**Kick-off: six-phase electrostatic chuck power supply**

Our implanter and etcher customers need a mains-powered supply that holds a wafer on an electrostatic chuck and frees it on command. It is a 2U unit for the tool's electronics rack. Plan for 300 a year.

**Output.** The chuck has six electrodes of up to 4 nF each. They need alternating voltages, evenly spaced in phase, of at least 900 V peak at one fixed frequency between 20 and 50 Hz. On release, every output must fall below 50 V within 0.5 s. The tool must be told whether a wafer is present.

**Safety.** An open interlock must bring the outputs below 50 V within 1 s. Opening the case must also remove the high voltage. Touchable metal must be within 0.1 ohm of the mains earth.

**Rack.** EIA-310, 2U: panel 482.6 x 88.1 mm, slots on 465.1 x 76.2 mm, 450 mm clear between the posts. Slides carry the weight on two M4 fixings a side, 254 mm apart. Other units sit directly above and below. Overall depth is at most 660 mm with handles and connectors, without cables. Mass is at most 13 kg. Each handle must take a 150 N pull.

**Rear connections.** IEC 60320 C14 inlet, DE-9 plug for the tool, 2 x 2 interlock connector at 4.2 mm pitch, eight-contact size 24 round high-voltage receptacle, M5 earth stud.

**Supply and surroundings.** 103 to 126 V, 48 to 63 Hz, at most 100 W. Room air is 10 to 40 °C, clean and dry. Fuse changes and calibration must be possible with the unit in its rack.

**Making it.** We are a small-run instrument maker with machining, sheet-metal, coil-winding, wiring and board-assembly shops. Outside suppliers cover casting, moulding, extruding, pressing, printing, plating, painting and catalogue parts.

---

## What six electrodes ask for

I set the full output at 1,000 V peak and 30 Hz. Six evenly spaced phases are three phases 120 degrees apart plus their three opposites. Opposite outputs differ by 2,000 V peak, and that sets the insulation.

The current is small. Swinging 4 nF through 2,000 V in 2.5 ms takes 4 nF x 2,000 V / 2.5 ms = 3.2 mA. A 220 kilohm resistor in each output therefore serves the load and limits a short to 1,000 / 220,000 = 4.5 mA.

## Three transformers, each with two opposite outputs

Each transformer has one primary of 140 turns and two secondaries of 7,000, wound opposite ways. The ratio of 50 needs 20 V peak on the primary. One amplifier on a 34 V rail can swing at most 17 V about its middle, so two amplifier boards drive the two ends of each primary in opposite phase.

At 30 Hz the core must be large. I use EI 78 laminations with a 26 mm tongue and a 36 mm stack. A full square wave gives 20 / (4 x 30 x 140 x 0.000936) = 1.27 T, or 1.34 T if 95 % of the stack is steel. A square 26 mm stack would reach 1.76 T and saturate.

The alternative is six transformers with one output each. With twice the primary turns and half the stack the steel weighs the same, but there are 418 mm between the sides. Laid flat, six cores in a row need 468 mm, or 390 mm if turned, which leaves only 28 mm for air and wiring beside them. A second row adds at least 65 mm of depth and brings the unit to about 663 mm, over the limit.

One winding's return current rises with the chuck's capacitance. It goes to the output board on its own line, for the control board to judge whether a wafer is present.

## Air in straight lines

With units above and below, a closed case could shed heat only through its four upright faces. That is 2 x (0.55 + 0.425) x 0.088 = 0.17 m², good for about 34 W at 10 W/m²K and a 20 K rise. The unit may dissipate 80 W, so it needs fans. A 10 K air rise takes about 25 m³/h.

Two 80 mm fans fit the 85.7 mm between the covers; the next common size, 92 mm, does not. They blow in from the rear, and everything behind them is lined up:

- The two heat sinks stand in front of the fans with their fins along the air.
- The three transformers stand at 150 mm centres, which leaves two 72 mm gaps.
- The bulkhead has a 64 x 46 mm window at each gap.
- The air leaves through 56 slots in each side. Together they open about 9,100 mm², against 4,800 mm² in the fans' two annuli.

Each sink carries three power amplifiers of about 4 W. Its fins have 6 x 2 x 27 x 116 = 37,600 mm² of surface, so at 25 W/m²K it runs about 13 K above the air.

## A deck stiffened against sag

The electronics stand on a 2 mm deck screwed to the sides' lower flanges. The bottom cover lies only 2 mm below it. As a plain strip 460 mm wide across the 394 mm span, the deck would sag 5 x 32 x 394³ / (384 x 70,000 x 307) = 1.2 mm under the three cores alone, and a jolt would bring it onto the cover. The bulkhead is bolted across it beside the transformers and acts as a deep beam. It also guides the air and carries both cover switches. How far the deck still moves in a jolt has yet to be worked out against the 2 mm gap.

## Keeping a kilovolt apart

The output board stands between the sinks on 25 mm nylon posts. Its six lanes are 15.24 mm apart with a 2 mm slot between neighbours. At 4 mm a kilovolt, 2,000 V needs 8 mm of surface. A clear polycarbonate barrier stands 35 mm above the board. High-voltage leads run in the air above the other looms.

The supply board's relay cuts the amplifiers' rail. Its coil is in series with the tool's interlock, a switch at each cover and a thermal switch on each sink. Each cover holds its plunger 4 mm down and the contact makes at 2 mm, so moving the cover 2 mm away opens it.

The bottom cover needs its own switch. The deck screens most live parts from below, but not the backs of the mains inlet and the output socket, which lie behind its rear edge. This switch sits upside down on the bulkhead and reaches the cover through an 8 mm hole in the deck. Its face must be 6.1 mm above the unit's underside and the bulkhead's foot rises to 6.7 mm, so the foot has a 32 mm notch there.

Mains has its own route. It runs along the right side to the front switch, back behind the bulkhead and down the left side, sleeved and clipped to the deck. The power and signal looms are tied to 25 bridges lanced from the deck, which need no extra fasteners.

## Getting hold of it

The sides turn outward at the front into ears that span 449 mm. The front panel and handles bolt to them. A 150 N pull bends the handle's bar to 150 x 51.6 / 4 / 72.6 = 27 MPa, and an ear to 150 x 10.5 / 43.3 = 36 MPa. Both are far below yield.

## Processes for 300 a year

The case, deck, bulkhead and ledge are 5052 aluminium, punched and bent, with press-in nuts and studs. This needs no blanking dies. Each part keeps to one thickness, and bends have an inside radius of one thickness. A conductive conversion coat is to let the seams carry earth current; it isn't in the model yet. The painted front panel has its own earth lead.

Handles are milled from 6061 bar, with one outline and round inside corners. Heat sinks are sawn from a 6063 extrusion, so their section is constant. The laminations are a standard stamped outline. Windings go on a stock three-chamber bobbin.

Fans, guards, connectors, 80 VA mains transformer, filter, switches and power amplifiers are bought. Their cut-outs follow the makers' standard patterns.

## Order of assembly

The deck gets its inserts, then bulkhead, filter, mains loom, amplifier modules, boards and transformers. The power loom and the two amplifier signal looms go on while it is open. The rear panel is built up separately. Sides, rear panel and front panel then close round the deck. Earth leads are bolted before the remaining wiring is plugged in. The output board goes in over the looms, then the high-voltage leads, the barrier and the covers.

## Check against the brief

- **Volume, 300 a year:** met; the heat sinks' extrusion, 600 x 0.116 m = 70 m a year, is one small order.
- **900 V peak, 20 to 50 Hz, 4 nF:** designed for 1,000 V at 30 Hz; to be tested.
- **Wafer signal, release in 0.5 s, interlock in 1 s:** to be tested.
- **High voltage off when the case opens:** at either cover a switch cuts the amplifiers' rail after 2 mm of movement; to be tested at both. The front panel has no switch and comes off with both covers shut, so this need stays open there: the panel needs a switch in the same loop, or a fixing that a cover locks. The mains terminals behind the deck stay live even with the covers off and rely on their fully insulated receptacles.
- **Earth within 0.1 ohm:** to be tested, above all at the handles, which stand on the painted panel.
- **Rack and slides:** met for the panel, 482.6 x 88.1 mm, its slots on 465.1 x 76.2 mm and the slide holes 254 mm apart. The ears leave 0.5 mm a side and have no lead-in, so the unit must be offered up squarely. The slide holes are only 15 mm above the underside, and the bottom cover's lip stands 1.5 mm proud of the side up to a height of 7 mm. A slide centred on the holes can therefore be at most 16 mm high, or 30 mm on spacers. The buyer has yet to tell us the slides' height, so their fit is undecided. If a 30 mm slide runs past the vents it covers three of their ten rows, which still leaves 2 x 38 x 81 = 6,200 mm² open.
- **Depth 660 mm:** met, 598 mm from receptacle to handles.
- **Mass 13 kg:** about 11.5 kg estimated; to be weighed.
- **Handles, 150 N:** to be tested. The stresses above are low, but the end threads leave only 0.95 mm to the finger openings, so a pull test is due.
- **100 W:** about 80 W estimated; to be tested.
- **103 to 126 V, 48 to 63 Hz:** not shown. The 34 V rail falls to about 30 V at 103 V. Its ripple there, and the mains transformer's heating at 126 V and 48 Hz, must be worked out and tested.
- **10 to 40 °C:** sinks at about 53 °C in 40 °C air; to be tested.
- **Rear connections:** met. The earth stud has 5.2 mm of thread beyond its first nut, enough for one lug, a lock washer and the thin nut.
- **Work in the rack:** met. Fuses come out at the rear, and two 5 mm holes in the front panel reach the trimmers.

Two more compromises remain. The handles are small and close to the rack slots, so rack washers may be at most 14 mm across. The top cover takes nine screws, two of which also hold the handles.

design.py (build123d, millimetres) builds the pieces and their assembly, and ends with product, the parts list, where each made piece names the folder of its shop programs. Its other words: bodies: what moves as one, the first standing still; joins: how the copies of a body hold; joints: a tree, each at 0 in the pose drawn; holds_by: the pair that keeps a setting, or hand, or load; stops: copies that meet at the end of a range; order: each copy with the way it comes from, and how far; show: about six seconds of the product at work; in_place: wound, tied or threaded where it sits; yearly: how many are made in a year; spec: the ratings, loads, sizes and flows of such a product; harnesses: wires and cables with their ends, holds and runs, cut to length. Part 1 of 3:

FILE: design.py
"""Six-phase electrostatic chuck supply in a 2U rack case. The rear panel's outer face is y = 0."""
from math import radians, tan

from build123d import *

UP, DOWN, REAR, FRONT, RIGHT = (0, 0, 1), (0, 0, -1), (0, -1, 0), (0, 1, 0), (1, 0, 0)
HANDS, HAND_NAMES = (-1, 1), ("left", "right")
M3_CLEAR, M35_CLEAR, M5_CLEAR, M3_STUD, M5_STUD, M3_CLINCH, M4_CLINCH, M4_STANDOFF = 3.4, 3.9, 5.5, 3, 5, 4.2, 5.4, 7.1
FLUSH_SEAT, FLUSH_HOLE, FLUSH_ANGLE = 5.6, 3.5, 100  # M3 flat heads for thin sheet
FLUSH_SLOPE = tan(radians(FLUSH_ANGLE / 2))
SUNK, WASHER_T, LUG_T, TOOTHED_T = 0.2, 0.5, 1, 0.6  # screw heads that the bottom cover lies over are sunk

# Case. Every bend has an inside radius of one thickness.
WIDTH, DEPTH, HEIGHT = 425, 550, 88.1
MID = HEIGHT / 2
COVER_T, SIDE_T, REAR_T, FRONT_T, DECK_T, BULKHEAD_T = 1.2, 2, 1.5, 3, 2, 1.5
COVER_PLAY, LIP, RELIEF = 0.3, 7, 1.5
SIDE_X = WIDTH / 2 - COVER_T - COVER_PLAY
INNER_X = SIDE_X - SIDE_T
EAR_X, EAR_HEIGHT, EAR_NOTCH = 224.5, 65, 6  # within the 450 between an EIA-310 rack's posts
RAIL, RAIL_FROM, RAIL_X = 22, 15, 197  # the sides' inward flanges
COVER_SCREW_Y, DECK_SCREW_Y = (30, 290), (100, 315, 510)
COVER_HOLES = [(s * RAIL_X, y) for s in HANDS for y in COVER_SCREW_Y]
VENT, VENT_PITCH, VENT_COUNT, VENT_Y = (25.4, 3.3), (32, 6.5), (6, 10), 345.5
BRACE_Z = 43
SLIDE_Y, SLIDE_Z = (41, 295), 15
CORNER_Y, CORNER_Z, REAR_FLANGE = 6.5, (MID - 19, MID + 19), 13
RACK_WIDTH, RACK_HOLES, RACK_SLOT = 482.6, (465.1, 76.2), (10.3, 6.8)  # EIA-310, 2U
HANDLE_X, HANDLE_OUT, HANDLE_WIDTH, HANDLE_BAR, FINGER_R = 220.5, 25.4, 10, 6.6, 11.8
HANDLE_R = FINGER_R + HANDLE_BAR
FINGER_Y = HANDLE_OUT - HANDLE_R
HANDLE_WEB = 6
HANDLE_Z = (MID - 39.9, HEIGHT - HANDLE_R - FINGER_R - HANDLE_WEB / 2, MID + 39.9)
HANDLE_THREAD, HANDLE_DRILLED = 8.5, 10.5
RIB_D, RIB_DEPTH, RIB_ANGLE, RIB_COUNT = 2, 0.4, 6.5, 8
EAR_STUD_Z = (MID - 25.5, MID + 25.5)
EAR_STUDS = [(s * HANDLE_X, z) for s in HANDS for z in EAR_STUD_Z]

# Rear panel, as x and z
FAN_X, FAN, FAN_DEPTH, FAN_SCREWS, FAN_OPENING, FAN_HUB, LIP_GAP = (-82.7, 66.3), 80, 38, 71.5, 76, 52, 84
GUARD_WIRE, GUARD_RING, GUARD_RINGS = 1.6, 7.5, 5
SOCKET, SOCKET_D, SOCKET_SCREWS, SOCKET_FLANGE, SOCKET_BACK, INSERT_D = (-2.3, 56.7), 38.1, 35, 2.5, 22, 30.5
CONTACTS = [((i - (n - 1) / 2) * 6.4, z) for n, z in ((3, 5.6), (2, 0), (3, -5.6)) for i in range(n)]
INTERLOCK, INTERLOCK_PITCH, INTERLOCK_BACK = (-29.8, 17.6), 4.2, 12
INTERLOCK_CUT, INTERLOCK_EARS = (10.6, 11.6), (16, 6)
INLET, INLET_BODY, INLET_BACK, TAG = (152.3, 27.3), (55, 27.4), 50, 8
INLET_PINS = [(15.3, 7, 0), (15.3, -7, 0), (19.3, 0, 3)]  # IEC 60320 C14: live, neutral, leading earth
DSUB, DSUB_FLANGE, DSUB_T, DSUB_POSTS, SPACER = (158.6, 63), (30.8, 12.5), 1, 25, 5  # DE-9 plug, its flange outside the panel
DSUB_CUT, POST_THREAD, POST_CLEAR, POST_HEAD, POST_STUD = (21.7, 11.4), 2.85, 3.2, 4.8, 12.7  # DE-9 cut-out and 4-40 jack posts
DSUB_PINS = [((i - (n - 1) / 2) * 2.77, z) for n, z in ((5, 1.42), (4, -1.42)) for i in range(n)]
EARTH, LUG = (194, 41), 16
MAINS_X, MAINS_SCREWS, MAINS_FOOT = -172, (55, 51), 1.5
TAB_X, TAB_WIDTH, TAB_LEG, TAB_SCREW_Y, TAB_RELIEF = (-150, sum(FAN_X) / 2, 150), 44, 16, 9.5, 3.2  # tabs screwed to the covers
TAB_HOLES, TAB_FACES = [(x, TAB_SCREW_Y) for x in TAB_X], ((COVER_T, DOWN), (HEIGHT - COVER_T, UP))

# Inside and front
SWITCH, SWITCH_BODY, SWITCH_BACK, ROCKER_SWING = (165, MID), (22, 30), 22, 20
LAMP_X, LAMP_D, LAMP_BACK, PANEL_EARTH = (20, 60, 100), 8, 20, (195, 62)
LEDGE_LENGTH, LEDGE_LEG, LEDGE_T, LEDGE_STUDS = 260, 18, 1.5, [(s * 100, 76) for s in HANDS]
DECK_X, DECK_Y, DECK_LIP = 205, (76, 536), 14
DECK_UNDER = COVER_T + SIDE_T
DECK_TOP = DECK_UNDER + DECK_T
BULKHEAD_Y, BULKHEAD_TOP, BULKHEAD_FOOT, BULKHEAD_STUD_X = 336, 82, 18, (-165, -55, 55, 165)
FOOT_LENGTH, BRACE_TAB, NUT_ROOM = 370, 24, 8
BULKHEAD_STUD_Y = BULKHEAD_Y + 11
WINDOW_X, WINDOW = (-75, 68), (64, 46)
COVER_SWITCH, COVER_SWITCH_BODY, COVER_SWITCH_TAGS, PLUNGER_D = -145, (30, 10, 20), (-5, 5), 6
COVER_SWITCH_STUDS = [(COVER_SWITCH + s * 11, BULKHEAD_TOP - 12) for s in HANDS]
BOTTOM_SWITCH, SWITCH_NOTCH = -123, 32  # the same switch upside down; its plunger passes the deck to the bottom cover
PLUNGER_Y = BULKHEAD_Y + BULKHEAD_T + COVER_SWITCH_BODY[1] / 2
SWITCH_STUDS = COVER_SWITCH_STUDS + [(BOTTOM_SWITCH + s * 11, HEIGHT - BULKHEAD_TOP + 12) for s in HANDS]
FILTER, FILTER_CAN, FILTER_EARS, FILTER_FOOT = (182, 160), (35, 50, 28), 66, 1
MAINS_EARTH = (162, 91)  # for the inlet's earth lead alone
DECK_EARTHS = [(-176, 89), (-16, 118), (-2, 118), (165, 495)]  # to the mains transformer, the socket's shell, the output board and the front panel
CORE_X, CORE_Y, TONGUE, STACK, CORE_POST = (-150, 0, 150), 280, 26, 36, 18  # EI 78 laminations
CORE_BOLTS, CORE_HOLE = (2.5 * TONGUE, 2 * TONGUE), 4.5
CORE_Z = DECK_UNDER + CORE_POST + STACK / 2
BOBBIN_WALL, BOBBIN_PLAY, BUILD, WRAP, PRIMARY_WIDTH, SECONDARY_WIDTH = 1, 0.5, 10, 0.4, 10, 12.2
SECONDARY_Y = (PRIMARY_WIDTH + SECONDARY_WIDTH) / 2 + BOBBIN_WALL
CHEEK_Y = SECONDARY_Y + SECONDARY_WIDTH / 2
BORE = (TONGUE + BOBBIN_PLAY, STACK + BOBBIN_PLAY)
BARREL = (BORE[0] + 2 * BOBBIN_WALL, BORE[1] + 2 * BOBBIN_WALL)
TAG_RAIL, LEAD_SLOT = (38, 12, 4), 2
LIVE_X, RETURN_X, PRIMARY_X, COIL_TAG_Y, COIL_TAG_Z = 10, -4, -14, 25, (20, 30)  # three tags on each rail
PRIMARY_TURNS, SECONDARY_TURNS, PEAK_VOLTS, HERTZ = 140, 7000, 1000, 30
SINK_X, SINK_Y, SINK_LENGTH, SINK_WIDTH, SINK_SPINE, SINK_FOOT = (-103, 86), 150, 116, 33, 6, 6
FIN_PITCH, FIN_COUNT, FIN_FIRST, FIN_ROOT, FIN_TIP, SINK_CORNER = 10, 6, 15, 3.4, 2.2, 0.8
SINK_SCREWS = [(-45, 18), (45, 18)]
AMP_X, THERMAL_X, DEVICE_Z, DEVICE_TAB, PAD_T = (-34, -6, 22), 48, 30, 1.3, 0.3
DEVICE_X = (*AMP_X, THERMAL_X)
AMP_LEGS = [(1.7 * (i - 2), -4.5 if i % 2 else -8.2) for i in range(5)]
THERMAL_LEGS = [(-2.54, -3.15), (2.54, -3.15)]

# Boards: size, screw holes and wiring points about each board's middle
BOARD_T, BOARD_HOLE, BOARD_CORNER, BOARD_POST, NYLON_POST, BARRIER_POST, BARRIER_T = 1.6, 3.2, 2, 12, 25, 35, 1
BOARD_Z = DECK_UNDER + BOARD_POST


def corners(w, h, x=0, y=0):
    return [(x + i * w / 2, y + j * h / 2) for j in HANDS for i in HANDS]


AMP_SIZE, AMP_HOLES = (110, 64), corners(100, 41, y=-6.5)
AMP_PORTS = {"power": (-28, -25), "drive": (0, -26), "out": (28, -25)}
DEVICE_Y = AMP_SIZE[1] / 2 + 0.5
SUPPLY_AT, SUPPLY_SIZE, SUPPLY_HOLES = (-115, 440), (130, 90), corners(118, 78)
SUPPLY_PORTS = {"ac": (-44, -36), "left": (-22, -36), "right": (2, -36), "loop": (15.5, -36), "cover": (24.5, -36),
                "fan 0": (35, -36), "fan 1": (46, -36), "control": (54, -16)}
CONTROL_AT, CONTROL_SIZE, CONTROL_HOLES = (50, 473), (170, 110), [(x, y) for x in (-79, 0, 79) for y in (-49, 49)]
CONTROL_PORTS = {"supply": (-74, -28), "left": (-55, -47), "right": (-22, -47), "output": (22, -47), "interface": (58, -47),
                 **{f"lamp {i}": (x - CONTROL_AT[0], 36) for i, x in enumerate(LAMP_X)}}
TRIMMERS, TRIMMER_SCREW, TOOL_HOLE = [(68, 47), (30, 47)], (-1.15, 8.8), 5  # their screws face the front panel
TOOL_HOLES = [(CONTROL_AT[0] + x + TRIMMER_SCREW[0], BOARD_Z + BOARD_T + TRIMMER_SCREW[1]) for x, _ in TRIMMERS]
OUTPUT_AT, OUTPUT_SIZE, OUTPUT_HOLES = (-8, 155), (104, 136), [(x, y) for x in (-46, 46) for y in (-62, 8, 62)]
LANE_PITCH, LANE_IN_Y, LANE_OUT_Y, LANE_SLOT, LANE_SLOT_Y, HV_PLUG = 15.24, -52, -5, (76, 2), -22, 22  # every other pole of 7.62 plugs
LANE_X = [LANE_PITCH * (i - 2.5) for i in range(6)]
OUTPUT_PORTS = {"control": (-28, 61), "earth": (-11, 61), "socket": (-2, 61), **{f"returns {k}": (14 + 10 * k, 61) for k in range(3)}}
INTERFACE_SIZE, INTERFACE_HOLES, INTERFACE_PORT = (84, 34), [(-36.5, 0), (36.5, 0)], (0, 11)
POST_HOLES = [(s * DSUB_POSTS / 2, 0) for s in HANDS]

WALL_Z, VENT_MOUNT_Y, MOUNT, MOUNT_HIGH = 60.3, VENT_Y + 3.5 * VENT_PITCH[0], (13, 19, 1.5), 4.5
MOUNTS = [(-1, 175), (-1, 313), (-1, VENT_MOUNT_Y), (1, 93), (1, 203), (1, 313)]  # side and y
GROMMET_X, GROMMET_HOLE, MAINS_GROMMET_Z = 188, 25, 26  # the looms' plugs pass through
GROMMETS = [(-GROMMET_X, WALL_Z), (GROMMET_X, WALL_Z), (GROMMET_X, MAINS_GROMMET_Z)]  # 24 V, interface, mains
SILL_Z, LIP_Z, EDGING_WALL, EDGING_LEG = MID - WINDOW[1] / 2, DECK_UNDER + DECK_LIP, 1.2, 4
EDGINGS = {"Sill edging": (54, BULKHEAD_T), "Lip edging": (2 * DECK_X, DECK_T)}  # length and sheet: the cut edges that wires cross
LOOM_X, LOOM_Y, HV_CLIP_X, HV_LOOM_Y, HV_POST, CLIP_WALL, CLIP_REACH = 190, 316, 90, 224, 50, 1.2, 9
CLIPS = {  # bore, height of the foot, and each one's x, y and turn: mains lies on the deck, high voltage stands on posts
    "Cable clip": (6, DECK_TOP, [(LOOM_X, 240, 0), *[(x, LOOM_Y, -90) for x in (135, 45, -45, -135)], (-LOOM_X, 240, 180), (-LOOM_X, 125, 180)]),
    "Switch clip": (7, DECK_TOP, [(LOOM_X, y, 0) for y in (380, 455)]),
    "Lead clip": (4, DECK_TOP + HV_POST, [(s * HV_CLIP_X, HV_LOOM_Y, -90) for s in HANDS])}
BRIDGE_LENGTH, BRIDGE_HIGH = 24, 4  # lanced up from the deck, for a cable tie
STEM_X, AISLE_X, AMP_LANE_X, TAPS_X = -92, (-64, WINDOW_X[1]), (-175, 158), 22
BOARDS_Y, AISLE_Y, CROSS_Y, DRIVE_Y, SPINE_Y, REAR_Y, FAN_LANE_Y = 374, 285, 241, 214, 198, 115, 88.5
BRIDGES = {  # x, y and the way of the bundle: the power loom's, then the signal looms'
    "supply": (STEM_X, BOARDS_Y, FRONT), "stem": (STEM_X, AISLE_Y, FRONT),
    **{name: (x, CROSS_Y, RIGHT) for name, x in (("A foot", -135), ("B foot", -38), ("cross", 18), ("C foot", 112))},
    "spine": (OUTPUT_AT[0], SPINE_Y, FRONT), "fork": (*OUTPUT_AT, FRONT), "left rear": (-30, REAR_Y, FRONT), "right rear": (10, REAR_Y, FRONT),
    **{f"{side} lip": (OUTPUT_AT[0] + 66 * s, FAN_LANE_Y, RIGHT) for side, s in zip(HAND_NAMES, HANDS)},
    **{f"{side} {name}": (x, y, FRONT) for side, x in zip(HAND_NAMES, AMP_LANE_X) for name, y in (("near", 206), ("far", 150))},
    **{f"{side} {name}": (x, y, FRONT) for side, x in zip(HAND_NAMES, AISLE_X) for name, y in (("front", BOARDS_Y), ("aisle", AISLE_Y))},
    "left drive": (-112, DRIVE_Y, RIGHT), "right drive": (108, DRIVE_Y, RIGHT),
    "taps 1": (TAPS_X, SPINE_Y, FRONT), "taps 2": (TAPS_X, 135, FRONT), "interface": (135, 385, RIGHT)}
BRIDGE_WIDTHS = {name: 4 if "lip" in name else 8 for name in BRIDGES}  # a bundle lies between the sheared edges
TIE_SLOT, BARRIER_TIE_Y, BARRIER_WEB = (5, 2), 35, 6  # two slots in the barrier take a tie round the output leads


def at(x, y, z, way=UP):
    return Plane((x, y, z), x_dir=(0, 1, 0) if way[0] else (1, 0, 0), z_dir=way).location


def block(x, y, z):
    """A box between the given limits."""
    return Solid.make_box(x[1] - x[0], y[1] - y[0], z[1] - z[0], Plane((x[0], y[0], z[0])))


def flange(corner, out, rise, width, leg, t):
    """A flange bent through 90 degrees; corner is the middle of its sharp outside edge."""
    with BuildPart() as bent:
        with BuildSketch(Plane(corner, x_dir=out, z_dir=Vector(out).cross(Vector(rise)))):
            with BuildLine():
                RadiusArc((-2 * t, 0), (0, 2 * t), -2 * t)
                Polyline((0, 2 * t), (0, leg), (-t, leg), (-t, 2 * t))
                RadiusArc((-t, 2 * t), (-2 * t, t), t)
                Line((-2 * t, t), (-2 * t, 0))
            make_face()
        extrude(amount=width / 2, both=True)
    return bent.part


def cover(way):
    """Outer face on z = 0, lips toward way."""
    t, half = COVER_T, WIDTH / 2
    rear, flat, front = -COVER_PLAY - t, half - 2.5 * t, DEPTH - 2.5 * t
    ends = [-flat, *[x + s * LIP_GAP / 2 for x in FAN_X for s in HANDS], flat]
    with BuildPart() as shell:
        add(block((0, flat), (RELIEF, DEPTH - COVER_PLAY), (0, t)))
        add(block((flat, half - 2 * t), (RELIEF, front), (0, t)))
        add(flange((half, (RELIEF + front) / 2, 0), (1, 0, 0), UP, front - RELIEF, LIP, t))
        add(block((half - t, half), (front, DEPTH - 2 * t), (2 * t, LIP)))
        add(flange((half - t, DEPTH, t + LIP / 2), FRONT, (1, 0, 0), LIP - 2 * t, EAR_X - half + t, t))
        add(block((half + 4, EAR_X), (DEPTH - t, DEPTH), (0, LIP)))
        with Locations(at(HANDLE_X, DEPTH, HANDLE_Z[0], FRONT)):
            Hole(M3_CLEAR / 2, t)
        mirror(about=Plane.YZ)
        for a, b in zip(ends[::2], ends[1::2]):
            add(block((a, b), (rear + 2 * t, RELIEF), (0, t)))
            add(flange(((a + b) / 2, rear, 0), REAR, UP, b - a, LIP, t))
        for x in ((-half, -flat), (flat, half)):
            add(block(x, (rear, rear + t), (2 * t, LIP)))
        with Locations([at(*p, 0, DOWN) for p in COVER_HOLES + TAB_HOLES]):
            CounterSinkHole(FLUSH_HOLE / 2, FLUSH_SEAT / 2, t, FLUSH_ANGLE)
    return shell.part if way == UP else mirror(shell.part, Plane.XY)


def make_bottom_cover():
    return cover(UP)


def make_top_cover():
    return cover(DOWN)


def make_right_side():  # outer face on x = 0; the left side's mirror image
    t, low, high, rail_to = SIDE_T, COVER_T, HEIGHT - COVER_T, DEPTH - EAR_NOTCH
    rail_x, (columns, rows) = RAIL_X - SIDE_X, VENT_COUNT
    vents = [(VENT_Y + i * VENT_PITCH[0], MID + (j - (rows - 1) / 2) * VENT_PITCH[1])
             for i in range(columns) for j in range(rows) if i or not 3 <= j < rows - 3]
    with BuildPart() as side:
        add(block((-t, 0), (0, RAIL_FROM), (low + 2.5 * t, high - 2.5 * t)))
        add(block((-t, 0), (RAIL_FROM, rail_to), (low + 2 * t, high - 2 * t)))
        add(block((-t, 0), (rail_to, DEPTH - 2 * t), (MID - EAR_HEIGHT / 2, MID + EAR_HEIGHT / 2)))
        add(flange((-t, DEPTH, MID), FRONT, (1, 0, 0), EAR_HEIGHT, EAR_X - INNER_X, t))
        for z, out in ((low, DOWN), (high, UP)):
            add(flange((0, (RAIL_FROM + rail_to) / 2, z), out, (-1, 0, 0), rail_to - RAIL_FROM, RAIL, t))
            with Locations([at(rail_x, y, z, out) for y in COVER_SCREW_Y]):
                Hole(M3_CLINCH / 2, t)
        with BuildSketch(Plane.YZ):
            with Locations(vents):
                SlotOverall(*VENT)
            with Locations((VENT_Y, BRACE_Z), *[(CORNER_Y, z) for z in CORNER_Z]):
                Circle(M3_CLEAR / 2)
            with Locations([(y, SLIDE_Z) for y in SLIDE_Y]):
                Circle(M4_CLINCH / 2)
        extrude(amount=-t, mode=Mode.SUBTRACT)
        with Locations([at(HANDLE_X - SIDE_X, DEPTH, z, FRONT) for z in (*EAR_STUD_Z, HANDLE_Z[1])]):
            Hole(M3_CLEAR / 2, t)
        with Locations([at(rail_x, y, low, DOWN) for y in DECK_SCREW_Y]):
            CounterSinkHole(FLUSH_HOLE / 2, FLUSH_SEAT / 2 + SUNK * FLUSH_SLOPE, t, FLUSH_ANGLE)
    return side.part


def make_left_side():
    return mirror(make_right_side(), Plane.YZ)


FAN_HOLES = [p for x in FAN_X for p in corners(FAN_SCREWS, FAN_SCREWS, x, MID)]
SOCKET_HOLES = corners(SOCKET_SCREWS, SOCKET_SCREWS, *SOCKET)
MAINS_HOLES = corners(*MAINS_SCREWS, MAINS_X, MID)
DSUB_HOLES, JACK_POSTS = ([(DSUB[0] + x, DSUB[1]) for x, _ in holes] for holes in (INTERFACE_HOLES, POST_HOLES))
PANEL_STUDS = [*EAR_STUDS, PANEL_EARTH, *LEDGE_STUDS]


def make_rear_panel():
    t, tall = REAR_T, HEIGHT - 2 * COVER_T - 1
    with BuildPart() as panel:
        with BuildSketch(Plane.XZ):
            with Locations((0, MID)):
                Rectangle(2 * INNER_X - 4 * t, tall)
            for places, d in (([(x, MID) for x in FAN_X], FAN_OPENING), ([SOCKET], SOCKET_D + 0.4), (DSUB_HOLES, M3_CLEAR),
                              (FAN_HOLES + SOCKET_HOLES, M35_CLEAR), (MAINS_HOLES, M5_CLEAR), ([EARTH], M5_STUD)):
                with Locations(places):
                    Circle(d / 2, mode=Mode.SUBTRACT)
            with Locations(INLET):
                Rectangle(INLET_BODY[0] + 0.4, INLET_BODY[1] + 0.4, mode=Mode.SUBTRACT)
            with Locations(DSUB):
                Trapezoid(*DSUB_CUT, 80, rotation=180, mode=Mode.SUBTRACT)
                Rectangle(DSUB_POSTS + POST_CLEAR, POST_CLEAR, mode=Mode.SUBTRACT)
            with Locations(INTERLOCK):
                Rectangle(*INTERLOCK_EARS, mode=Mode.SUBTRACT)
                with Locations((0, 0.5)):
                    Rectangle(*INTERLOCK_CUT, mode=Mode.SUBTRACT)
            with Locations([(x, z) for x in TAB_X for z, _ in TAB_FACES]):
                Rectangle(TAB_WIDTH + 2 * TAB_RELIEF, 5 * t, mode=Mode.SUBTRACT)
        extrude(amount=-t)
        for z, out in TAB_FACES:
            for x in TAB_X:
                add(flange((x, 0, z), out, FRONT, TAB_WIDTH, TAB_LEG, t))
                with Locations(at(x, t / 2, z - 2.5 * t * out[2])):
                    Box(TAB_WIDTH, t, t)
            with Locations([at(*p, z, out) for p in TAB_HOLES]):
                Hole(M3_CLINCH / 2, t)
        for s in HANDS:
            add(flange((s * INNER_X, 0, MID), (s, 0, 0), FRONT, tall, REAR_FLANGE, t))
            with Locations([at(s * INNER_X, CORNER_Y, z, (s, 0, 0)) for z in CORNER_Z]):
                Hole(M3_CLINCH / 2, t)
    return panel.part


def make_front_panel():
    """Inner face on y = 0."""
    with BuildPart() as panel:
        with BuildSketch(Plane.XZ):
            with Locations((0, MID)):
                Rectangle(RACK_WIDTH, HEIGHT)
                with Locations(corners(*RACK_HOLES)):
                    SlotOverall(*RACK_SLOT, mode=Mode.SUBTRACT)
            for places, d in (([(s * HANDLE_X, z) for s in HANDS for z in HANDLE_Z], M3_CLEAR), (PANEL_STUDS, M3_STUD),
                              ([(x, MID) for x in LAMP_X], LAMP_D + 0.4), (TOOL_HOLES, TOOL_HOLE)):
                with Locations(places):
                    Circle(d / 2, mode=Mode.SUBTRACT)
            with Locations(SWITCH):
                Rectangle(SWITCH_BODY[0] + 0.3, SWITCH_BODY[1] + 0.3, mode=Mode.SUBTRACT)
        extrude(amount=-FRONT_T)
    return panel.part


def make_ledge():  # on the front panel's inner face, y = 0; carries the top cover's front edge
    t, top = LEDGE_T, HEIGHT - COVER_T
    with BuildPart() as ledge:
        add(block((-LEDGE_LENGTH / 2, LEDGE_LENGTH / 2), (-t, 0), (top - LEDGE_LEG, top - 2 * t)))
        add(flange((0, 0, top), UP, REAR, LEDGE_LENGTH, LEDGE_LEG, t))
        with Locations([at(x, 0, z, FRONT) for x, z in LEDGE_STUDS]):
            Hole(M3_CLEAR / 2, t)
    return ledge.part


RIBS = [(Pos(HEIGHT - HANDLE_R, FINGER_Y) * Rot(0, 0, 90 - RIB_ANGLE * (i - 1))
         * Pos(HANDLE_R + RIB_D / 2 - RIB_DEPTH, 0)).position for i in range(RIB_COUNT)]
GRIP = (HANDLE_R, HANDLE_Z[1] - HANDLE_WEB / 2 - FINGER_R)  # centres of the long opening's ends


def handle_outline():
    with BuildSketch() as outline:
        with Locations((MID, FINGER_Y)):
            SlotOverall(HEIGHT, 2 * HANDLE_R)
        Rectangle(HEIGHT, FINGER_Y, align=Align.MIN)
        with Locations((sum(GRIP) / 2, FINGER_Y)):
            SlotCenterToCenter(GRIP[1] - GRIP[0], 2 * FINGER_R, mode=Mode.SUBTRACT)
        with Locations((HEIGHT - HANDLE_R, FINGER_Y)):
            Circle(FINGER_R, mode=Mode.SUBTRACT)
        Rectangle(HEIGHT, HANDLE_OUT, align=Align.MIN, mode=Mode.INTERSECT)
    return outline.sketch


def make_handle():
    """Its three feet stand on y = 0; x runs up the panel."""
    with BuildPart() as handle:
        extrude(handle_outline(), amount=HANDLE_WIDTH / 2, both=True)
        with Locations(RIBS):
            Hole(RIB_D / 2)
        with Locations([at(z, 0, 0, REAR) for z in HANDLE_Z]):
            Hole(1.5, HANDLE_THREAD)
            Hole(1.25, HANDLE_DRILLED)
    return handle.part


SINKS = [Location((x, SINK_Y, DECK_TOP), (0, 0, 90 * s)) for s, x in zip(HANDS, SINK_X)]
AMPS = [sink * Pos(0, -PAD_T - DEVICE_Y, BOARD_Z - DECK_TOP) for sink in SINKS]
SUPPLY, CONTROL = Pos(*SUPPLY_AT, BOARD_Z), Pos(*CONTROL_AT, BOARD_Z)
OUTPUT = Pos(*OUTPUT_AT, DECK_TOP + NYLON_POST) * Rot(0, 0, 180)
INTERFACE = Plane((DSUB[0], REAR_T + SPACER, DSUB[1]), x_dir=(-1, 0, 0), z_dir=FRONT).location
CORES = [Pos(x, CORE_Y, CORE_Z) for x in CORE_X]
COILS = [core * Pos(0, 0, -BOBBIN_PLAY / 2) for core in CORES]  # the bobbin's rails lie on the core


def plan(place, points):
    """Where points of a placed piece lie on the deck."""
    return [tuple((place * Pos(*p)).position)[:2] for p in points]


BOARD_POSTS = [*plan(AMPS[0], AMP_HOLES), *plan(AMPS[1], AMP_HOLES), *plan(SUPPLY, SUPPLY_HOLES), *plan(CONTROL, CONTROL_HOLES)]
CORE_POSTS = [p for core in CORES for p in plan(core, corners(*CORE_BOLTS))]
SINK_HOLES = [p for sink in SINKS for p in plan(sink, SINK_SCREWS)]
BULKHEAD_STUDS = [(x, BULKHEAD_STUD_Y) for x in BULKHEAD_STUD_X]
FILTER_STUDS = [(FILTER[0], FILTER[1] + s * FILTER_EARS / 2) for s in HANDS]
OUTPUT_STUDS = plan(OUTPUT, OUTPUT_HOLES)
CLIP_PLACES = {name: [Location((x, y, z), (0, 0, turn)) * Pos(-CLIP_REACH, 0) for x, y, turn in places] for name, (_, z, places) in CLIPS.items()}
CLIP_STUDS, POST_STUDS = ([tuple(place.position)[:2] for name in names for place in CLIP_PLACES[name]]
                          for names in (("Cable clip", "Switch clip"), ("Lead clip",)))
DECK_STUDS = BULKHEAD_STUDS + FILTER_STUDS + OUTPUT_STUDS + DECK_EARTHS + CLIP_STUDS + POST_STUDS
DECK_HOLES = [(s * RAIL_X, y) for s in HANDS for y in DECK_SCREW_Y]


def plain_deck():  # underside on z = 0
    t = DECK_T
    with BuildPart() as deck:
        add(block((-DECK_X, DECK_X), (DECK_Y[0] + 2 * t, DECK_Y[1] - 2 * t), (0, t)))
        for y, out in zip(DECK_Y, (REAR, FRONT)):
            add(flange((0, y, 0), out, UP, 2 * DECK_X, DECK_LIP, t))
        for places, d in ((BOARD_POSTS + DECK_HOLES, M3_CLINCH), (CORE_POSTS, M4_STANDOFF), (DECK_STUDS, M3_STUD), ([MAINS_EARTH], M5_STUD),
                          ([(s * RAIL_X, COVER_SCREW_Y[1]) for s in HANDS], NUT_ROOM), ([(BOTTOM_SWITCH, PLUNGER_Y)], PLUNGER_D + 2)):
            with Locations(places):
                Hole(d / 2)
        with Locations([at(*p, 0, DOWN) for p in SINK_HOLES]):
            CounterSinkHole(FLUSH_HOLE / 2, FLUSH_SEAT / 2 + SUNK * FLUSH_SLOPE, t, FLUSH_ANGLE)
    return deck.part


def make_deck():
    high, t = BRIDGE_HIGH, DECK_T
    under, over = (BRIDGE_LENGTH / 2 + s * t / 2 * tan(radians(45 / 2)) for s in HANDS)
    with BuildSketch(Plane.XZ) as arch:
        Polygon((0, high), (under - high, high), (under, 0), (over, t), (over - high, high + t), (0, high + t), align=None)
        mirror(about=Plane.YZ)
    bridges = {width: extrude(arch.sketch, width / 2, both=True) for width in set(BRIDGE_WIDTHS.values())}
    with BuildPart() as deck:
        add(plain_deck())
        for width, bridge in bridges.items():
            with Locations([Plane((x, y, 0), x_dir=way, z_dir=UP) for name, (x, y, way) in BRIDGES.items() if BRIDGE_WIDTHS[name] == width]):
                Box(2 * under, width, 2 * t, mode=Mode.SUBTRACT)
                add(bridge)
    return deck.part


def make_bulkhead():  # rear face on y = 0; stiffens the deck and leads the air
    t, foot, tab = BULKHEAD_T, FOOT_LENGTH, BRACE_TAB
    with BuildPart() as wall:
        add(block((-DECK_X, DECK_X), (0, t), (DECK_TOP + 3 * t, BULKHEAD_TOP)))
        add(block((-foot / 2, foot / 2), (0, t), (DECK_TOP + 2 * t, BULKHEAD_TOP)))
        add(block((2 * t - INNER_X, INNER_X - 2 * t), (0, t), (BRACE_Z - tab / 2, BRACE_Z + tab / 2)))
        add(flange((0, 0, DECK_TOP), DOWN, FRONT, foot, BULKHEAD_FOOT, t))
        add(block((BOTTOM_SWITCH - SWITCH_NOTCH / 2, BOTTOM_SWITCH + SWITCH_NOTCH / 2), (0, BULKHEAD_FOOT), (DECK_TOP, DECK_TOP + 3 * t)),
            mode=Mode.SUBTRACT)
        for s in HANDS:
            add(flange((s * INNER_X, 0, BRACE_Z), (s, 0, 0), FRONT, tab, BULKHEAD_FOOT, t))
            with Locations(at(s * INNER_X, VENT_Y - BULKHEAD_Y, BRACE_Z, (s, 0, 0))):
                Hole(M3_CLINCH / 2, t)
        with Locations([(x, y - BULKHEAD_Y, DECK_TOP) for x, y in BULKHEAD_STUDS]):
            Hole(M35_CLEAR / 2)
        with BuildSketch(Plane.XZ):
            with Locations([(x, MID) for x in WINDOW_X]):
                RectangleRounded(*WINDOW, 5)
            with Locations(GROMMETS):
                Circle(GROMMET_HOLE / 2)
            with Locations(SWITCH_STUDS):
                Circle(M3_STUD / 2)
        extrude(amount=-t, mode=Mode.SUBTRACT)
    return wall.part


FINS = [(y, FIN_FIRST + i * FIN_PITCH + z / 2) for i in range(FIN_COUNT) for y, z in
        ((SINK_SPINE, -FIN_ROOT), (SINK_WIDTH, -FIN_TIP), (SINK_WIDTH, FIN_TIP), (SINK_SPINE, FIN_ROOT))]
SINK_SECTION = [(0, 0), (SINK_WIDTH, 0), (SINK_WIDTH, SINK_FOOT), (SINK_SPINE, SINK_FOOT), *FINS[:-1], (0, FINS[-1][1])]


def make_heat_sink():  # device face on y = 0, fins along x
    with BuildPart() as sink:
        with BuildSketch(Plane.YZ) as section:
            Polygon(*SINK_SECTION, align=None)
            fillet(section.vertices(), SINK_CORNER)
        extrude(amount=SINK_LENGTH / 2, both=True)
        with Locations([at(x, 0, DEVICE_Z, REAR) for x in DEVICE_X]):
            Hole(1.5, SINK_SPINE)
        with Locations([at(*p, 0, DOWN) for p in SINK_SCREWS]):
            Hole(1.5, SINK_FOOT)
    return sink.part


def make_core():  # E and I laminations, interleaved
    with BuildPart() as core:
        with BuildSketch():
            Rectangle(3 * TONGUE, 2.5 * TONGUE)
            with GridLocations(1.5 * TONGUE, 0, 2, 1):
                Rectangle(TONGUE / 2, 1.5 * TONGUE, mode=Mode.SUBTRACT)
            with Locations(corners(*CORE_BOLTS)):
                Circle(CORE_HOLE / 2, mode=Mode.SUBTRACT)
        extrude(amount=STACK / 2, both=True)
    return core.part


def winding(width, under=0, build=BUILD):
    with BuildPart() as coil:
        with BuildSketch(Plane.XZ):
            for depth, mode in ((under + build, Mode.ADD), (under, Mode.SUBTRACT)):
                RectangleRounded(BARREL[0] + 2 * depth, BARREL[1] + 2 * depth, depth + 1, mode=mode)
        extrude(amount=width / 2, both=True)
    return coil.part


def make_primary():
    return winding(PRIMARY_WIDTH)


def make_secondary():
    return winding(SECONDARY_WIDTH)


def make_wrap():
    return winding(SECONDARY_WIDTH, BUILD, WRAP)


COIL_TAGS = [(x, s * COIL_TAG_Y) for s in HANDS for x in (LIVE_X, RETURN_X, PRIMARY_X)]


def make_coil_tag():
    with BuildPart() as tag:
        add(block((-1.5, 1.5), (-0.3, 0.3), COIL_TAG_Z))
        with Locations(at(0, 0.3, COIL_TAG_Z[1] - 2, FRONT)):
            Hole(0.7)
    return tag.part


def make_bobbin():  # each secondary's live start leaves at the barrel through a slot in the cheek, away from the layers
    (rail_x, rail_y, rail_z), seat, rim = TAG_RAIL, BORE[1] / 2, BARREL[1] / 2 + BUILD + 1
    with BuildPart() as bobbin:
        with BuildSketch(Plane.XZ):
            RectangleRounded(BARREL[0] + 2 * BUILD + 2, 2 * rim, 3)
            Rectangle(*BORE, mode=Mode.SUBTRACT)
        extrude(amount=CHEEK_Y + BOBBIN_WALL, both=True)
        for y, width in ((-SECONDARY_Y, SECONDARY_WIDTH), (0, PRIMARY_WIDTH), (SECONDARY_Y, SECONDARY_WIDTH)):
            with BuildSketch(Plane.XZ.offset(y)):
                Rectangle(4 * TONGUE, 4 * TONGUE)
                RectangleRounded(*BARREL, 1, mode=Mode.SUBTRACT)
            extrude(amount=width / 2, both=True, mode=Mode.SUBTRACT)
        for s in HANDS:
            add(block((-rail_x / 2, rail_x / 2), sorted((s * CHEEK_Y, s * (CHEEK_Y + rail_y))), (seat, seat + rail_z)))
            for x, floor in ((LIVE_X, BARREL[1] / 2), (RETURN_X, rim - 3)):
                add(block((x - LEAD_SLOT / 2, x + LEAD_SLOT / 2), sorted((s * CHEEK_Y, s * (COIL_TAG_Y - 2))), (floor, rim)), mode=Mode.SUBTRACT)
        with Locations(COIL_TAGS):
            add(make_coil_tag(), mode=Mode.SUBTRACT)
    return bobbin.part


def plate(size, holes, t=BOARD_T, leads=(), lead_d=1.1, slots=(), slot=LANE_SLOT):
    with BuildPart() as sheet:
        with BuildSketch():
            RectangleRounded(*size, BOARD_CORNER)
            for p, d in [(p, BOARD_HOLE) for p in holes] + [(p, lead_d) for p in leads]:
                with Locations(p):
                    Circle(d / 2, mode=Mode.SUBTRACT)
            for p in slots:
                with Locations(p):
                    SlotOverall(*slot, rotation=90, mode=Mode.SUBTRACT)
        extrude(amount=t)
    return sheet.part


def make_amplifier_board():
    devices = [*[(x, AMP_LEGS) for x in AMP_X], (THERMAL_X, THERMAL_LEGS)]
    return plate(AMP_SIZE, AMP_HOLES, leads=[(x + u, DEVICE_Y + v) for x, legs in devices for u, v in legs])


def make_supply_board():
    return plate(SUPPLY_SIZE, SUPPLY_HOLES)


def make_control_board():
    return plate(CONTROL_SIZE, CONTROL_HOLES)


def make_output_board():
    return plate(OUTPUT_SIZE, OUTPUT_HOLES, slots=[(x + LANE_PITCH / 2, LANE_SLOT_Y) for x in LANE_X[:-1]])


def make_interface_board():
    return plate(INTERFACE_SIZE, INTERFACE_HOLES + POST_HOLES, leads=DSUB_PINS, lead_d=1)


TIE_SLOTS = [(s * (BARRIER_WEB + TIE_SLOT[1]) / 2, BARRIER_TIE_Y) for s in HANDS]


def make_barrier():
    return plate(OUTPUT_SIZE, OUTPUT_HOLES, BARRIER_T, slots=TIE_SLOTS, slot=TIE_SLOT)


# Bought units. Those in a panel have its outer face on z = 0 and +z outward.
def rod(d, z0, z1):
    return Solid.make_cylinder(d / 2, z1 - z0, Plane.XY.offset(z0))


def turned(*profile):
    with BuildPart() as body:
        with BuildSketch(Plane.XZ):
            Polygon(*profile, align=None)
        revolve(axis=Axis.Z)
    return body.part


def hexagon(across, z0, z1, bore=0):
    with BuildPart() as body:
        with BuildSketch(Plane.XY.offset(z0)):
            RegularPolygon(across / 2, 6, major_radius=False)
            if bore:
                Circle(bore / 2, mode=Mode.SUBTRACT)
        extrude(amount=z1 - z0)
    return body.part


def catches(width, *profile):
    """Two spring arms, mirrored in x."""
    with BuildPart() as arms:
        with BuildSketch(Plane.XZ):
            Polygon(*profile, align=None)
            mirror(about=Plane.YZ)
        extrude(amount=width / 2, both=True)
    return arms.part


def make_fan():
    with BuildPart() as frame:
        with BuildSketch():
            RectangleRounded(FAN, FAN, 4)
            Circle(FAN_OPENING / 2, mode=Mode.SUBTRACT)
            with Locations(corners(FAN_SCREWS, FAN_SCREWS)):
                Circle(2.15, mode=Mode.SUBTRACT)
        extrude(amount=FAN_DEPTH)
        with BuildSketch(Plane.XY.offset(FAN_DEPTH)):
            Circle(FAN_HUB / 2)
            for angle in (45, 135):
                Rectangle(FAN, 5, rotation=angle)
        extrude(amount=-4)
        add(rod(12, 10, FAN_DEPTH))
    return frame.part


def make_fan_rotor():
    section = Face(Wire.make_polygon([(FAN_HUB / 2 - 1, -1.5), (36.8, -2), (36.8, 2), (FAN_HUB / 2 - 1, 1.5)]))
    with BuildPart() as rotor:
        add(rod(FAN_HUB, 1.5, FAN_DEPTH - 5))
        fillet(rotor.edges().sort_by(Axis.Z)[0], 2)
        with Locations((0, 0, 4)), PolarLocations(0, 5):
            add(Solid.extrude_linear_with_rotation(section, (0, 0, 0), (0, 0, 26), 55))
        add(rod(12.1, 10, FAN_DEPTH), mode=Mode.SUBTRACT)
    return rotor.part


def make_guard():
    r, foot, ring_z = GUARD_WIRE / 2, FAN_SCREWS / 2, 3
    bow_z, apex, knee = ring_z + GUARD_WIRE - 0.3, 2.5, 29.5
    knee_y = foot * (knee + apex) / (foot + apex)
    with BuildPart() as guard:
        with BuildLine() as bow:
            FilletPolyline((knee, knee_y, bow_z), (-apex, 0, bow_z), (knee, -knee_y, bow_z), radius=12)
        with BuildSketch(Plane(bow.line @ 0, z_dir=bow.line % 0)):
            Circle(r)
        sweep(path=bow.line)
        for s in HANDS:
            top, toe = Vector(knee, s * knee_y, bow_z), Vector(foot - 2.7, s * (foot - 2.7), r + 0.1)
            add(Solid.make_cylinder(r - 0.05, (toe - top).length, Plane(top, z_dir=toe - top)))
            with Locations(top):
                Sphere(r + 0.05)
            with Locations((foot, s * foot)):
                add(turned((2.1, 0), (4.2, 0), (4.7, 0.5), (4.7, 1.1), (4.2, GUARD_WIRE), (2.1, GUARD_WIRE)))
        mirror(about=Plane.YZ)
        with Locations((0, 0, ring_z)):
            for i in range(GUARD_RINGS):
                Torus(GUARD_RING * (i + 1), r)
    return guard.part


def make_socket_shell():  # size 24 box receptacle; the barrel's coupling thread, 1 1/2-18, is left plain
    r, back = SOCKET_D / 2, -REAR_T - SOCKET_FLANGE
    with BuildPart() as shell:
        add(turned((INSERT_D / 2, -SOCKET_BACK), (17, -SOCKET_BACK), (17, back), (r, back), (r, 19.4), (r - 0.6, 20),
                   (17.6, 20), (17.6, 1), (INSERT_D / 2, 1)))
        with BuildSketch(Plane.XY.offset(back)):
            RectangleRounded(44.5, 44.5, 4)
            Circle(17, mode=Mode.SUBTRACT)
            with Locations(corners(SOCKET_SCREWS, SOCKET_SCREWS)):
                Circle(M35_CLEAR / 2, mode=Mode.SUBTRACT)
        extrude(amount=SOCKET_FLANGE)
        add(block((-0.6, 0.6), (15.8, 18), (1, 18)))
    return shell.part


def make_socket_insert():
    with BuildPart() as insert:
        add(rod(INSERT_D, -SOCKET_BACK, 0.5))
        with Locations(CONTACTS):
            add(turned((0.55, 0.5), (2.8, 0.5), (2.5, 9.5), (2.1, 10), (0.55, 10)))
    return insert.part


def make_interlock():
    with BuildPart() as housing:
        add(block((-5.1, 5.1), (-5.1, 5.1), (-INTERLOCK_BACK, 12)))
        add(block((-9.5, 9.5), (-2.8, 2.8), (-REAR_T - 1.5, -REAR_T)))
        add(catches(5.6, (5.1, 6.5), (7, 5), (7.6, 0), (8.5, 0), (7.8, 5.6), (5.1, 8)))
        add(block((-1.5, 1.5), (5.1, 6.1), (7, 10)))
        with Locations(corners(INTERLOCK_PITCH, INTERLOCK_PITCH)):
            add(block((-1.75, 1.75), (-1.75, 1.75), (2, 12)), mode=Mode.SUBTRACT)
            add(block((-0.55, 0.55), (-0.55, 0.55), (2, 9)))
    return housing.part


def make_inlet_pin():
    with BuildPart() as pin:
        add(block((-2, 2), (-1, 1), (-20, 0)))
        chamfer(pin.edges().group_by(Axis.Z)[-1], 0.5)
    return pin.part


def make_fuse_carrier():
    with BuildPart() as carrier:
        add(block((-24, -10), (-10, 10), (-28, 3)))
        add(block((-21, -17), (-4.5, 4.5), (3, 4.6)))
    return carrier.part

def make_inlet():
    w, h = INLET_BODY
    with BuildPart() as body:
        with BuildSketch():
            RectangleRounded(60, 31, 4)
        extrude(amount=2)
        with BuildSketch():
            RectangleRounded(57.5, 28.5, 3)
        extrude(amount=5)
        add(block((-w / 2, w / 2), (-h / 2, h / 2), (-INLET_BACK, 0)))
        add(catches(10, (w / 2, -14), (w / 2 + 0.7, -REAR_T), (w / 2 - 0.3, -REAR_T), (w / 2 - 0.3, -14)))
        with BuildSketch(Plane.XY.offset(5)):  # IEC 60320 C14 mouth
            Polygon((9, -12.2), (21, -12.2), (25.5, -7.7), (25.5, 7.7), (21, 12.2), (9, 12.2), align=None)
        extrude(amount=-17, mode=Mode.SUBTRACT)
        with BuildSketch(Plane.XY.offset(5)):  # seam of the fuse door, its pry notch, and the blank for a switch
            with Locations((-8.5, 0)):
                Rectangle(35, 25.4)
                Rectangle(34.2, 24.6, mode=Mode.SUBTRACT)
            with Locations((-25.3, 0)):
                Rectangle(2.6, 9.4)
            with Locations((-1, 0)):
                Rectangle(12, 17.3)
        extrude(amount=-0.8, mode=Mode.SUBTRACT)
        add([make_fuse_carrier(), block((-21, -17), (-4.5, 4.5), (3, 5))], mode=Mode.SUBTRACT)
        with Locations(INLET_PINS):
            add(make_inlet_pin(), mode=Mode.SUBTRACT)
        with Locations([p[:2] for p in INLET_PINS]):
            add(block((-2.4, 2.4), (-0.4, 0.4), (-INLET_BACK - TAG, -INLET_BACK)))
    return body.part


def d_shape(width, height, z0, z1):
    with BuildPart() as body:
        with BuildSketch(Plane.XY.offset(z0)) as outline:
            Trapezoid(width, height, 80, rotation=180)
            fillet(outline.vertices(), height / 2 - 1.8)
        extrude(amount=z1 - z0)
    return body.part


def make_dsub_shell():
    with BuildPart() as shell:
        with BuildSketch():
            RectangleRounded(*DSUB_FLANGE, 1)
            with Locations(POST_HOLES):
                Circle(POST_CLEAR / 2, mode=Mode.SUBTRACT)
        extrude(amount=DSUB_T)
        add([d_shape(18.8, 9.2, 0, DSUB_T + 5.9), d_shape(20.6, 10.7, -4, 0)])
        add(d_shape(17.9, 8.4, -5, 8), mode=Mode.SUBTRACT)
    return shell.part


def make_jack_post():
    with BuildPart() as post:
        add([hexagon(4.75, 0, POST_HEAD), rod(POST_THREAD, -POST_STUD, 0)])
        add(rod(POST_THREAD, 0.8, POST_HEAD), mode=Mode.SUBTRACT)
    return post.part


def make_dsub_pin():
    return turned((0, -10), (0.35, -10), (0.35, -6), (0.5, -6), (0.5, 5.8), (0.2, 6.2), (0, 6.2))


def make_dsub_insert():
    with BuildPart() as insert:
        add(d_shape(17.9, 8.4, -REAR_T - SPACER, DSUB_T))
        with Locations(DSUB_PINS):
            Hole(0.5)
    return insert.part


MAINS_TAGS, MAINS_TAG_Z = corners(42, 22), 60


def make_mains_coil():
    with BuildPart() as coil:
        with BuildSketch(Plane.XY.offset(14)):
            RectangleRounded(52, 46, 13)
        extrude(amount=38)
        with Locations(MAINS_TAGS):
            add(block((-0.4, 0.4), (-2.4, 2.4), (50, MAINS_TAG_Z)))
    return coil.part


def make_mains_core():  # its feet stand on z = 0
    with BuildPart() as core:
        add(block((-32, 32), (-32, 32), (0, MAINS_FOOT)))
        with Locations(corners(*MAINS_SCREWS)):
            Hole(M5_CLEAR / 2)
        add(block((-15, 15), (-38, 38), (MAINS_FOOT, 65)))
        add(make_mains_coil(), mode=Mode.SUBTRACT)
    return core.part


FILTER_TAGS, FILTER_TAG_Z = corners(20, FILTER_CAN[1] + 2 * TAG), 20


def make_filter():
    """The potted inside, with its four tags."""
    w, length, h = FILTER_CAN
    with BuildPart() as potted:
        add(block((3 - w / 2, w / 2 - 3), (-length / 2 - 1, length / 2 + 1), (FILTER_TAG_Z - 5, FILTER_TAG_Z + 5)))
        for x, y in FILTER_TAGS[2:]:
            add(block((x - 0.4, x + 0.4), (-y, y), (FILTER_TAG_Z - 3, FILTER_TAG_Z + 3)))
    return potted.part


def make_filter_can():
    w, length, h = FILTER_CAN
    with BuildPart() as can:
        with BuildSketch():
            SlotCenterToCenter(FILTER_EARS, 12, rotation=90)
            with GridLocations(0, FILTER_EARS, 1, 2):
                Circle(M35_CLEAR / 2, mode=Mode.SUBTRACT)
        extrude(amount=FILTER_FOOT)
        with BuildSketch():
            RectangleRounded(w, length, 3)
        extrude(amount=h)
        add(make_filter(), mode=Mode.SUBTRACT)
    return can.part


def to220(legs):
    """Back of the tab on y = 0, its screw hole at the origin."""
    board = BOARD_Z + BOARD_T - DECK_TOP - DEVICE_Z
    with BuildPart() as device:
        add(block((-5.1, 5.1), (-DEVICE_TAB, 0), (-12.8, 2.8)))
        add(block((-5.1, 5.1), (-4.5, 0), (-12.8, -3.6)))
        with Locations(at(0, 0, 0, REAR)):
            Hole(1.85)
        for x, y in legs:
            add(block((x - 0.4, x + 0.4), (y - 0.2, -2.5), (-14.4, -14)))
            add(block((x - 0.4, x + 0.4), (-2.9, -2.5), (-14.4, -12.8)))
            add(block((x - 0.4, x + 0.4), (y - 0.2, y + 0.2), (board - BOARD_T - 1.5, -14)))
    return device.part


def make_thermal_pad():
    with BuildPart() as pad:
        add(block((-6.5, 6.5), (-PAD_T, 0), (-14, 4)))
        with Locations(at(0, 0, 0, REAR)):
            Hole(1.6)
    return pad.part


SWITCH_TAGS = corners(11, 12)


def make_switch():
    w, h = SWITCH_BODY
    with BuildPart() as body:
        add(block((-w / 2 - 1.5, w / 2 + 1.5), (-h / 2 - 1.5, h / 2 + 1.5), (0, 2.5)))
        add(block((-w / 2, w / 2), (-h / 2, h / 2), (8 - SWITCH_BACK, 0)))
        add(catches(10, (w / 2, -12), (w / 2 + 0.6, -FRONT_T), (w / 2 - 0.3, -FRONT_T), (w / 2 - 0.3, -12)))
        add(block((-9.2, 9.2), (-13.5, 13.5), (-3, 3)), mode=Mode.SUBTRACT)
        with Locations(SWITCH_TAGS):
            add(block((-3.1, 3.1), (-0.4, 0.4), (-SWITCH_BACK, -10)))
    return body.part


def make_rocker():
    """Rocks about x on the floor of the switch's well."""
    toe = Vector(12, 0).rotate(Axis.Z, 180 - ROCKER_SWING)
    with BuildPart() as rocker:
        with BuildSketch(Plane.YZ):
            Polygon((0, 0), (12, 0), (10.5, 6), (1, 6.5), (-7.8, 9.2), (toe.X, toe.Y), align=None)
        extrude(amount=9, both=True)
    return rocker.part


def make_plunger():
    """As a cover holds it: 4 of its 6 travel, and the contact makes at 2."""
    with BuildPart() as plunger:
        add(rod(PLUNGER_D, -6, HEIGHT - COVER_T - BULKHEAD_TOP))
        fillet(plunger.edges().sort_by(Axis.Z)[-1], 1)
    return plunger.part


def make_cover_switch():
    """Its top is z = 0, and the plunger stands on the origin."""
    w, d, h = COVER_SWITCH_BODY
    with BuildPart() as body:
        add(block((-w / 2, w / 2), (-d / 2, d / 2), (-h, 0)))
        Hole(PLUNGER_D / 2, 8)
        with Locations([at(x - COVER_SWITCH, d / 2, z - BULKHEAD_TOP, FRONT) for x, z in COVER_SWITCH_STUDS]):
            Hole(M3_CLEAR / 2)
        with Locations([(x, 0) for x in COVER_SWITCH_TAGS]):
            add(block((-0.4, 0.4), (-2.4, 2.4), (-h - TAG, -h)))
    return body.part


def make_lamp():
    r = LAMP_D / 2
    return turned((0, -LAMP_BACK), (r, -LAMP_BACK), (r, 0), (r + 1, 0), (r + 1, 1.5), (2.5, 1.5), (2.2, 3.2), (1, 4), (0, 4))


def make_grommet():
    r, t = GROMMET_HOLE / 2, BULKHEAD_T
    return turned((r - 2, -2), (r + 2, -2), (r + 2, 0), (r, 0), (r, t), (r + 0.8, t), (r, t + 2), (r - 2, t + 2))


def make_lug(screw):
    with BuildPart() as lug:
        add([rod(screw + 5, 0, LUG_T), block((-2, 2), (0, LUG), (0, LUG_T)), block((-2, 2), (LUG - 6, LUG), (0, 4))])
        Hole(screw / 2 + 0.15)
    return lug.part


def make_edging(name):
    """Sits on a sheet's edge, z = 0."""
    length, t = EDGINGS[name]
    with BuildPart() as edging:
        with BuildSketch(Plane.YZ) as section:
            with Locations((-EDGING_WALL, -EDGING_LEG)):
                Rectangle(t + 2 * EDGING_WALL, EDGING_LEG + EDGING_WALL, align=Align.MIN)
            Rectangle(t, EDGING_LEG, align=(Align.MIN, Align.MAX), mode=Mode.SUBTRACT)
            fillet(section.vertices().group_by(Axis.Y)[-1], 1)
            chamfer(section.vertices().group_by(Axis.Y)[0].sort_by(Axis.X)[1:3], 0.7)
        extrude(amount=length / 2, both=True)
    return edging.part


def make_tie_mount():
    """The bundle lies along x on its saddle."""
    with BuildPart() as mount:
        with BuildSketch():
            RectangleRounded(*MOUNT[:2], 1.5)
        extrude(amount=MOUNT[2])
        add(block((-4, 4), (-2, 2), (0, MOUNT_HIGH)))
        add(block((-2, 2), (-2, 2), (MOUNT[2], MOUNT_HIGH - 1.2)), mode=Mode.SUBTRACT)
    return mount.part


def make_cable_clip(name):
    bore = CLIPS[name][0]
    r = bore / 2 + CLIP_WALL
    with BuildPart() as clip:
        with BuildSketch(Plane.XZ):
            Polygon((-5, 0), (CLIP_REACH, 0), (CLIP_REACH, 2 * CLIP_WALL), (-5, 2 * CLIP_WALL), align=None)
            with Locations((CLIP_REACH, r)):
                Circle(r)
                Circle(bore / 2, mode=Mode.SUBTRACT)
        extrude(amount=4.75, both=True)
        Hole(M3_CLEAR / 2)
    return clip.part


def make_toothed_washer():
    with BuildPart() as washer:
        add(ring(5.3, 10, TOOTHED_T))
        with PolarLocations(5, 12):
            Box(2.4, 0.6, 4 * TOOTHED_T, mode=Mode.SUBTRACT)
    return washer.part


def make_nylon_post(length):
    with BuildPart() as post:
        add([hexagon(5.5, 0, length), rod(3, length, length + 8)])
        add(rod(3, 0, 10), mode=Mode.SUBTRACT)
    return post.part


def ring(bore, d, t, z=0):
    return turned((bore / 2, z), (d / 2, z), (d / 2, z + t), (bore / 2, z + t))


def pan_screw(d, length, slotted=False):
    head, high = {3: (5.6, 2.4), 3.5: (7, 2.6), 4: (8, 3.1), 5: (9.5, 3)}[d]
    with BuildPart() as screw:
        add(rod(head, 0, high))
        fillet(screw.edges().sort_by(Axis.Z)[-1], 0.55 * high)
        add(rod(d, -length, 0))
        with BuildSketch(Plane.XY.offset(high)):
            for angle in (45,) if slotted else (0, 90):
                Rectangle(head + 1 if slotted else 0.55 * head, 0.24 * d, rotation=angle)
        extrude(amount=-0.5 * high, mode=Mode.SUBTRACT)
    return screw.part


def cap_screw(length):
    return rod(5.5, 0, 3) + rod(3, -length, 0) - hexagon(2.5, 1.5, 3)


def flush_screw(length):
    cone = [(r, (r - FLUSH_SEAT / 2) / FLUSH_SLOPE) for r in (1.5, 2.7)]
    with BuildPart() as screw:
        add(turned((0, -length), (1.5, -length), *cone, (2.7, 0), (0, 0)))
        with BuildSketch():
            for angle in (0, 90):
                Rectangle(2.8, 0.7, rotation=angle)
        extrude(amount=-1, mode=Mode.SUBTRACT)
    return screw.part


def lock_nut(d, across, high):
    return hexagon(across, 0, 0.75 * high, d) + ring(d, across - 0.5, high)


def clinch_nut(d, shank, body, high):
    return ring(d, body, high) + ring(d, shank, 0.9, -0.9)


# Places of the repeated parts
SIDE_SCREWS = [(s, y, z) for s in HANDS for y, z in ((CORNER_Y, CORNER_Z[0]), (CORNER_Y, CORNER_Z[1]), (VENT_Y, BRACE_Z))]
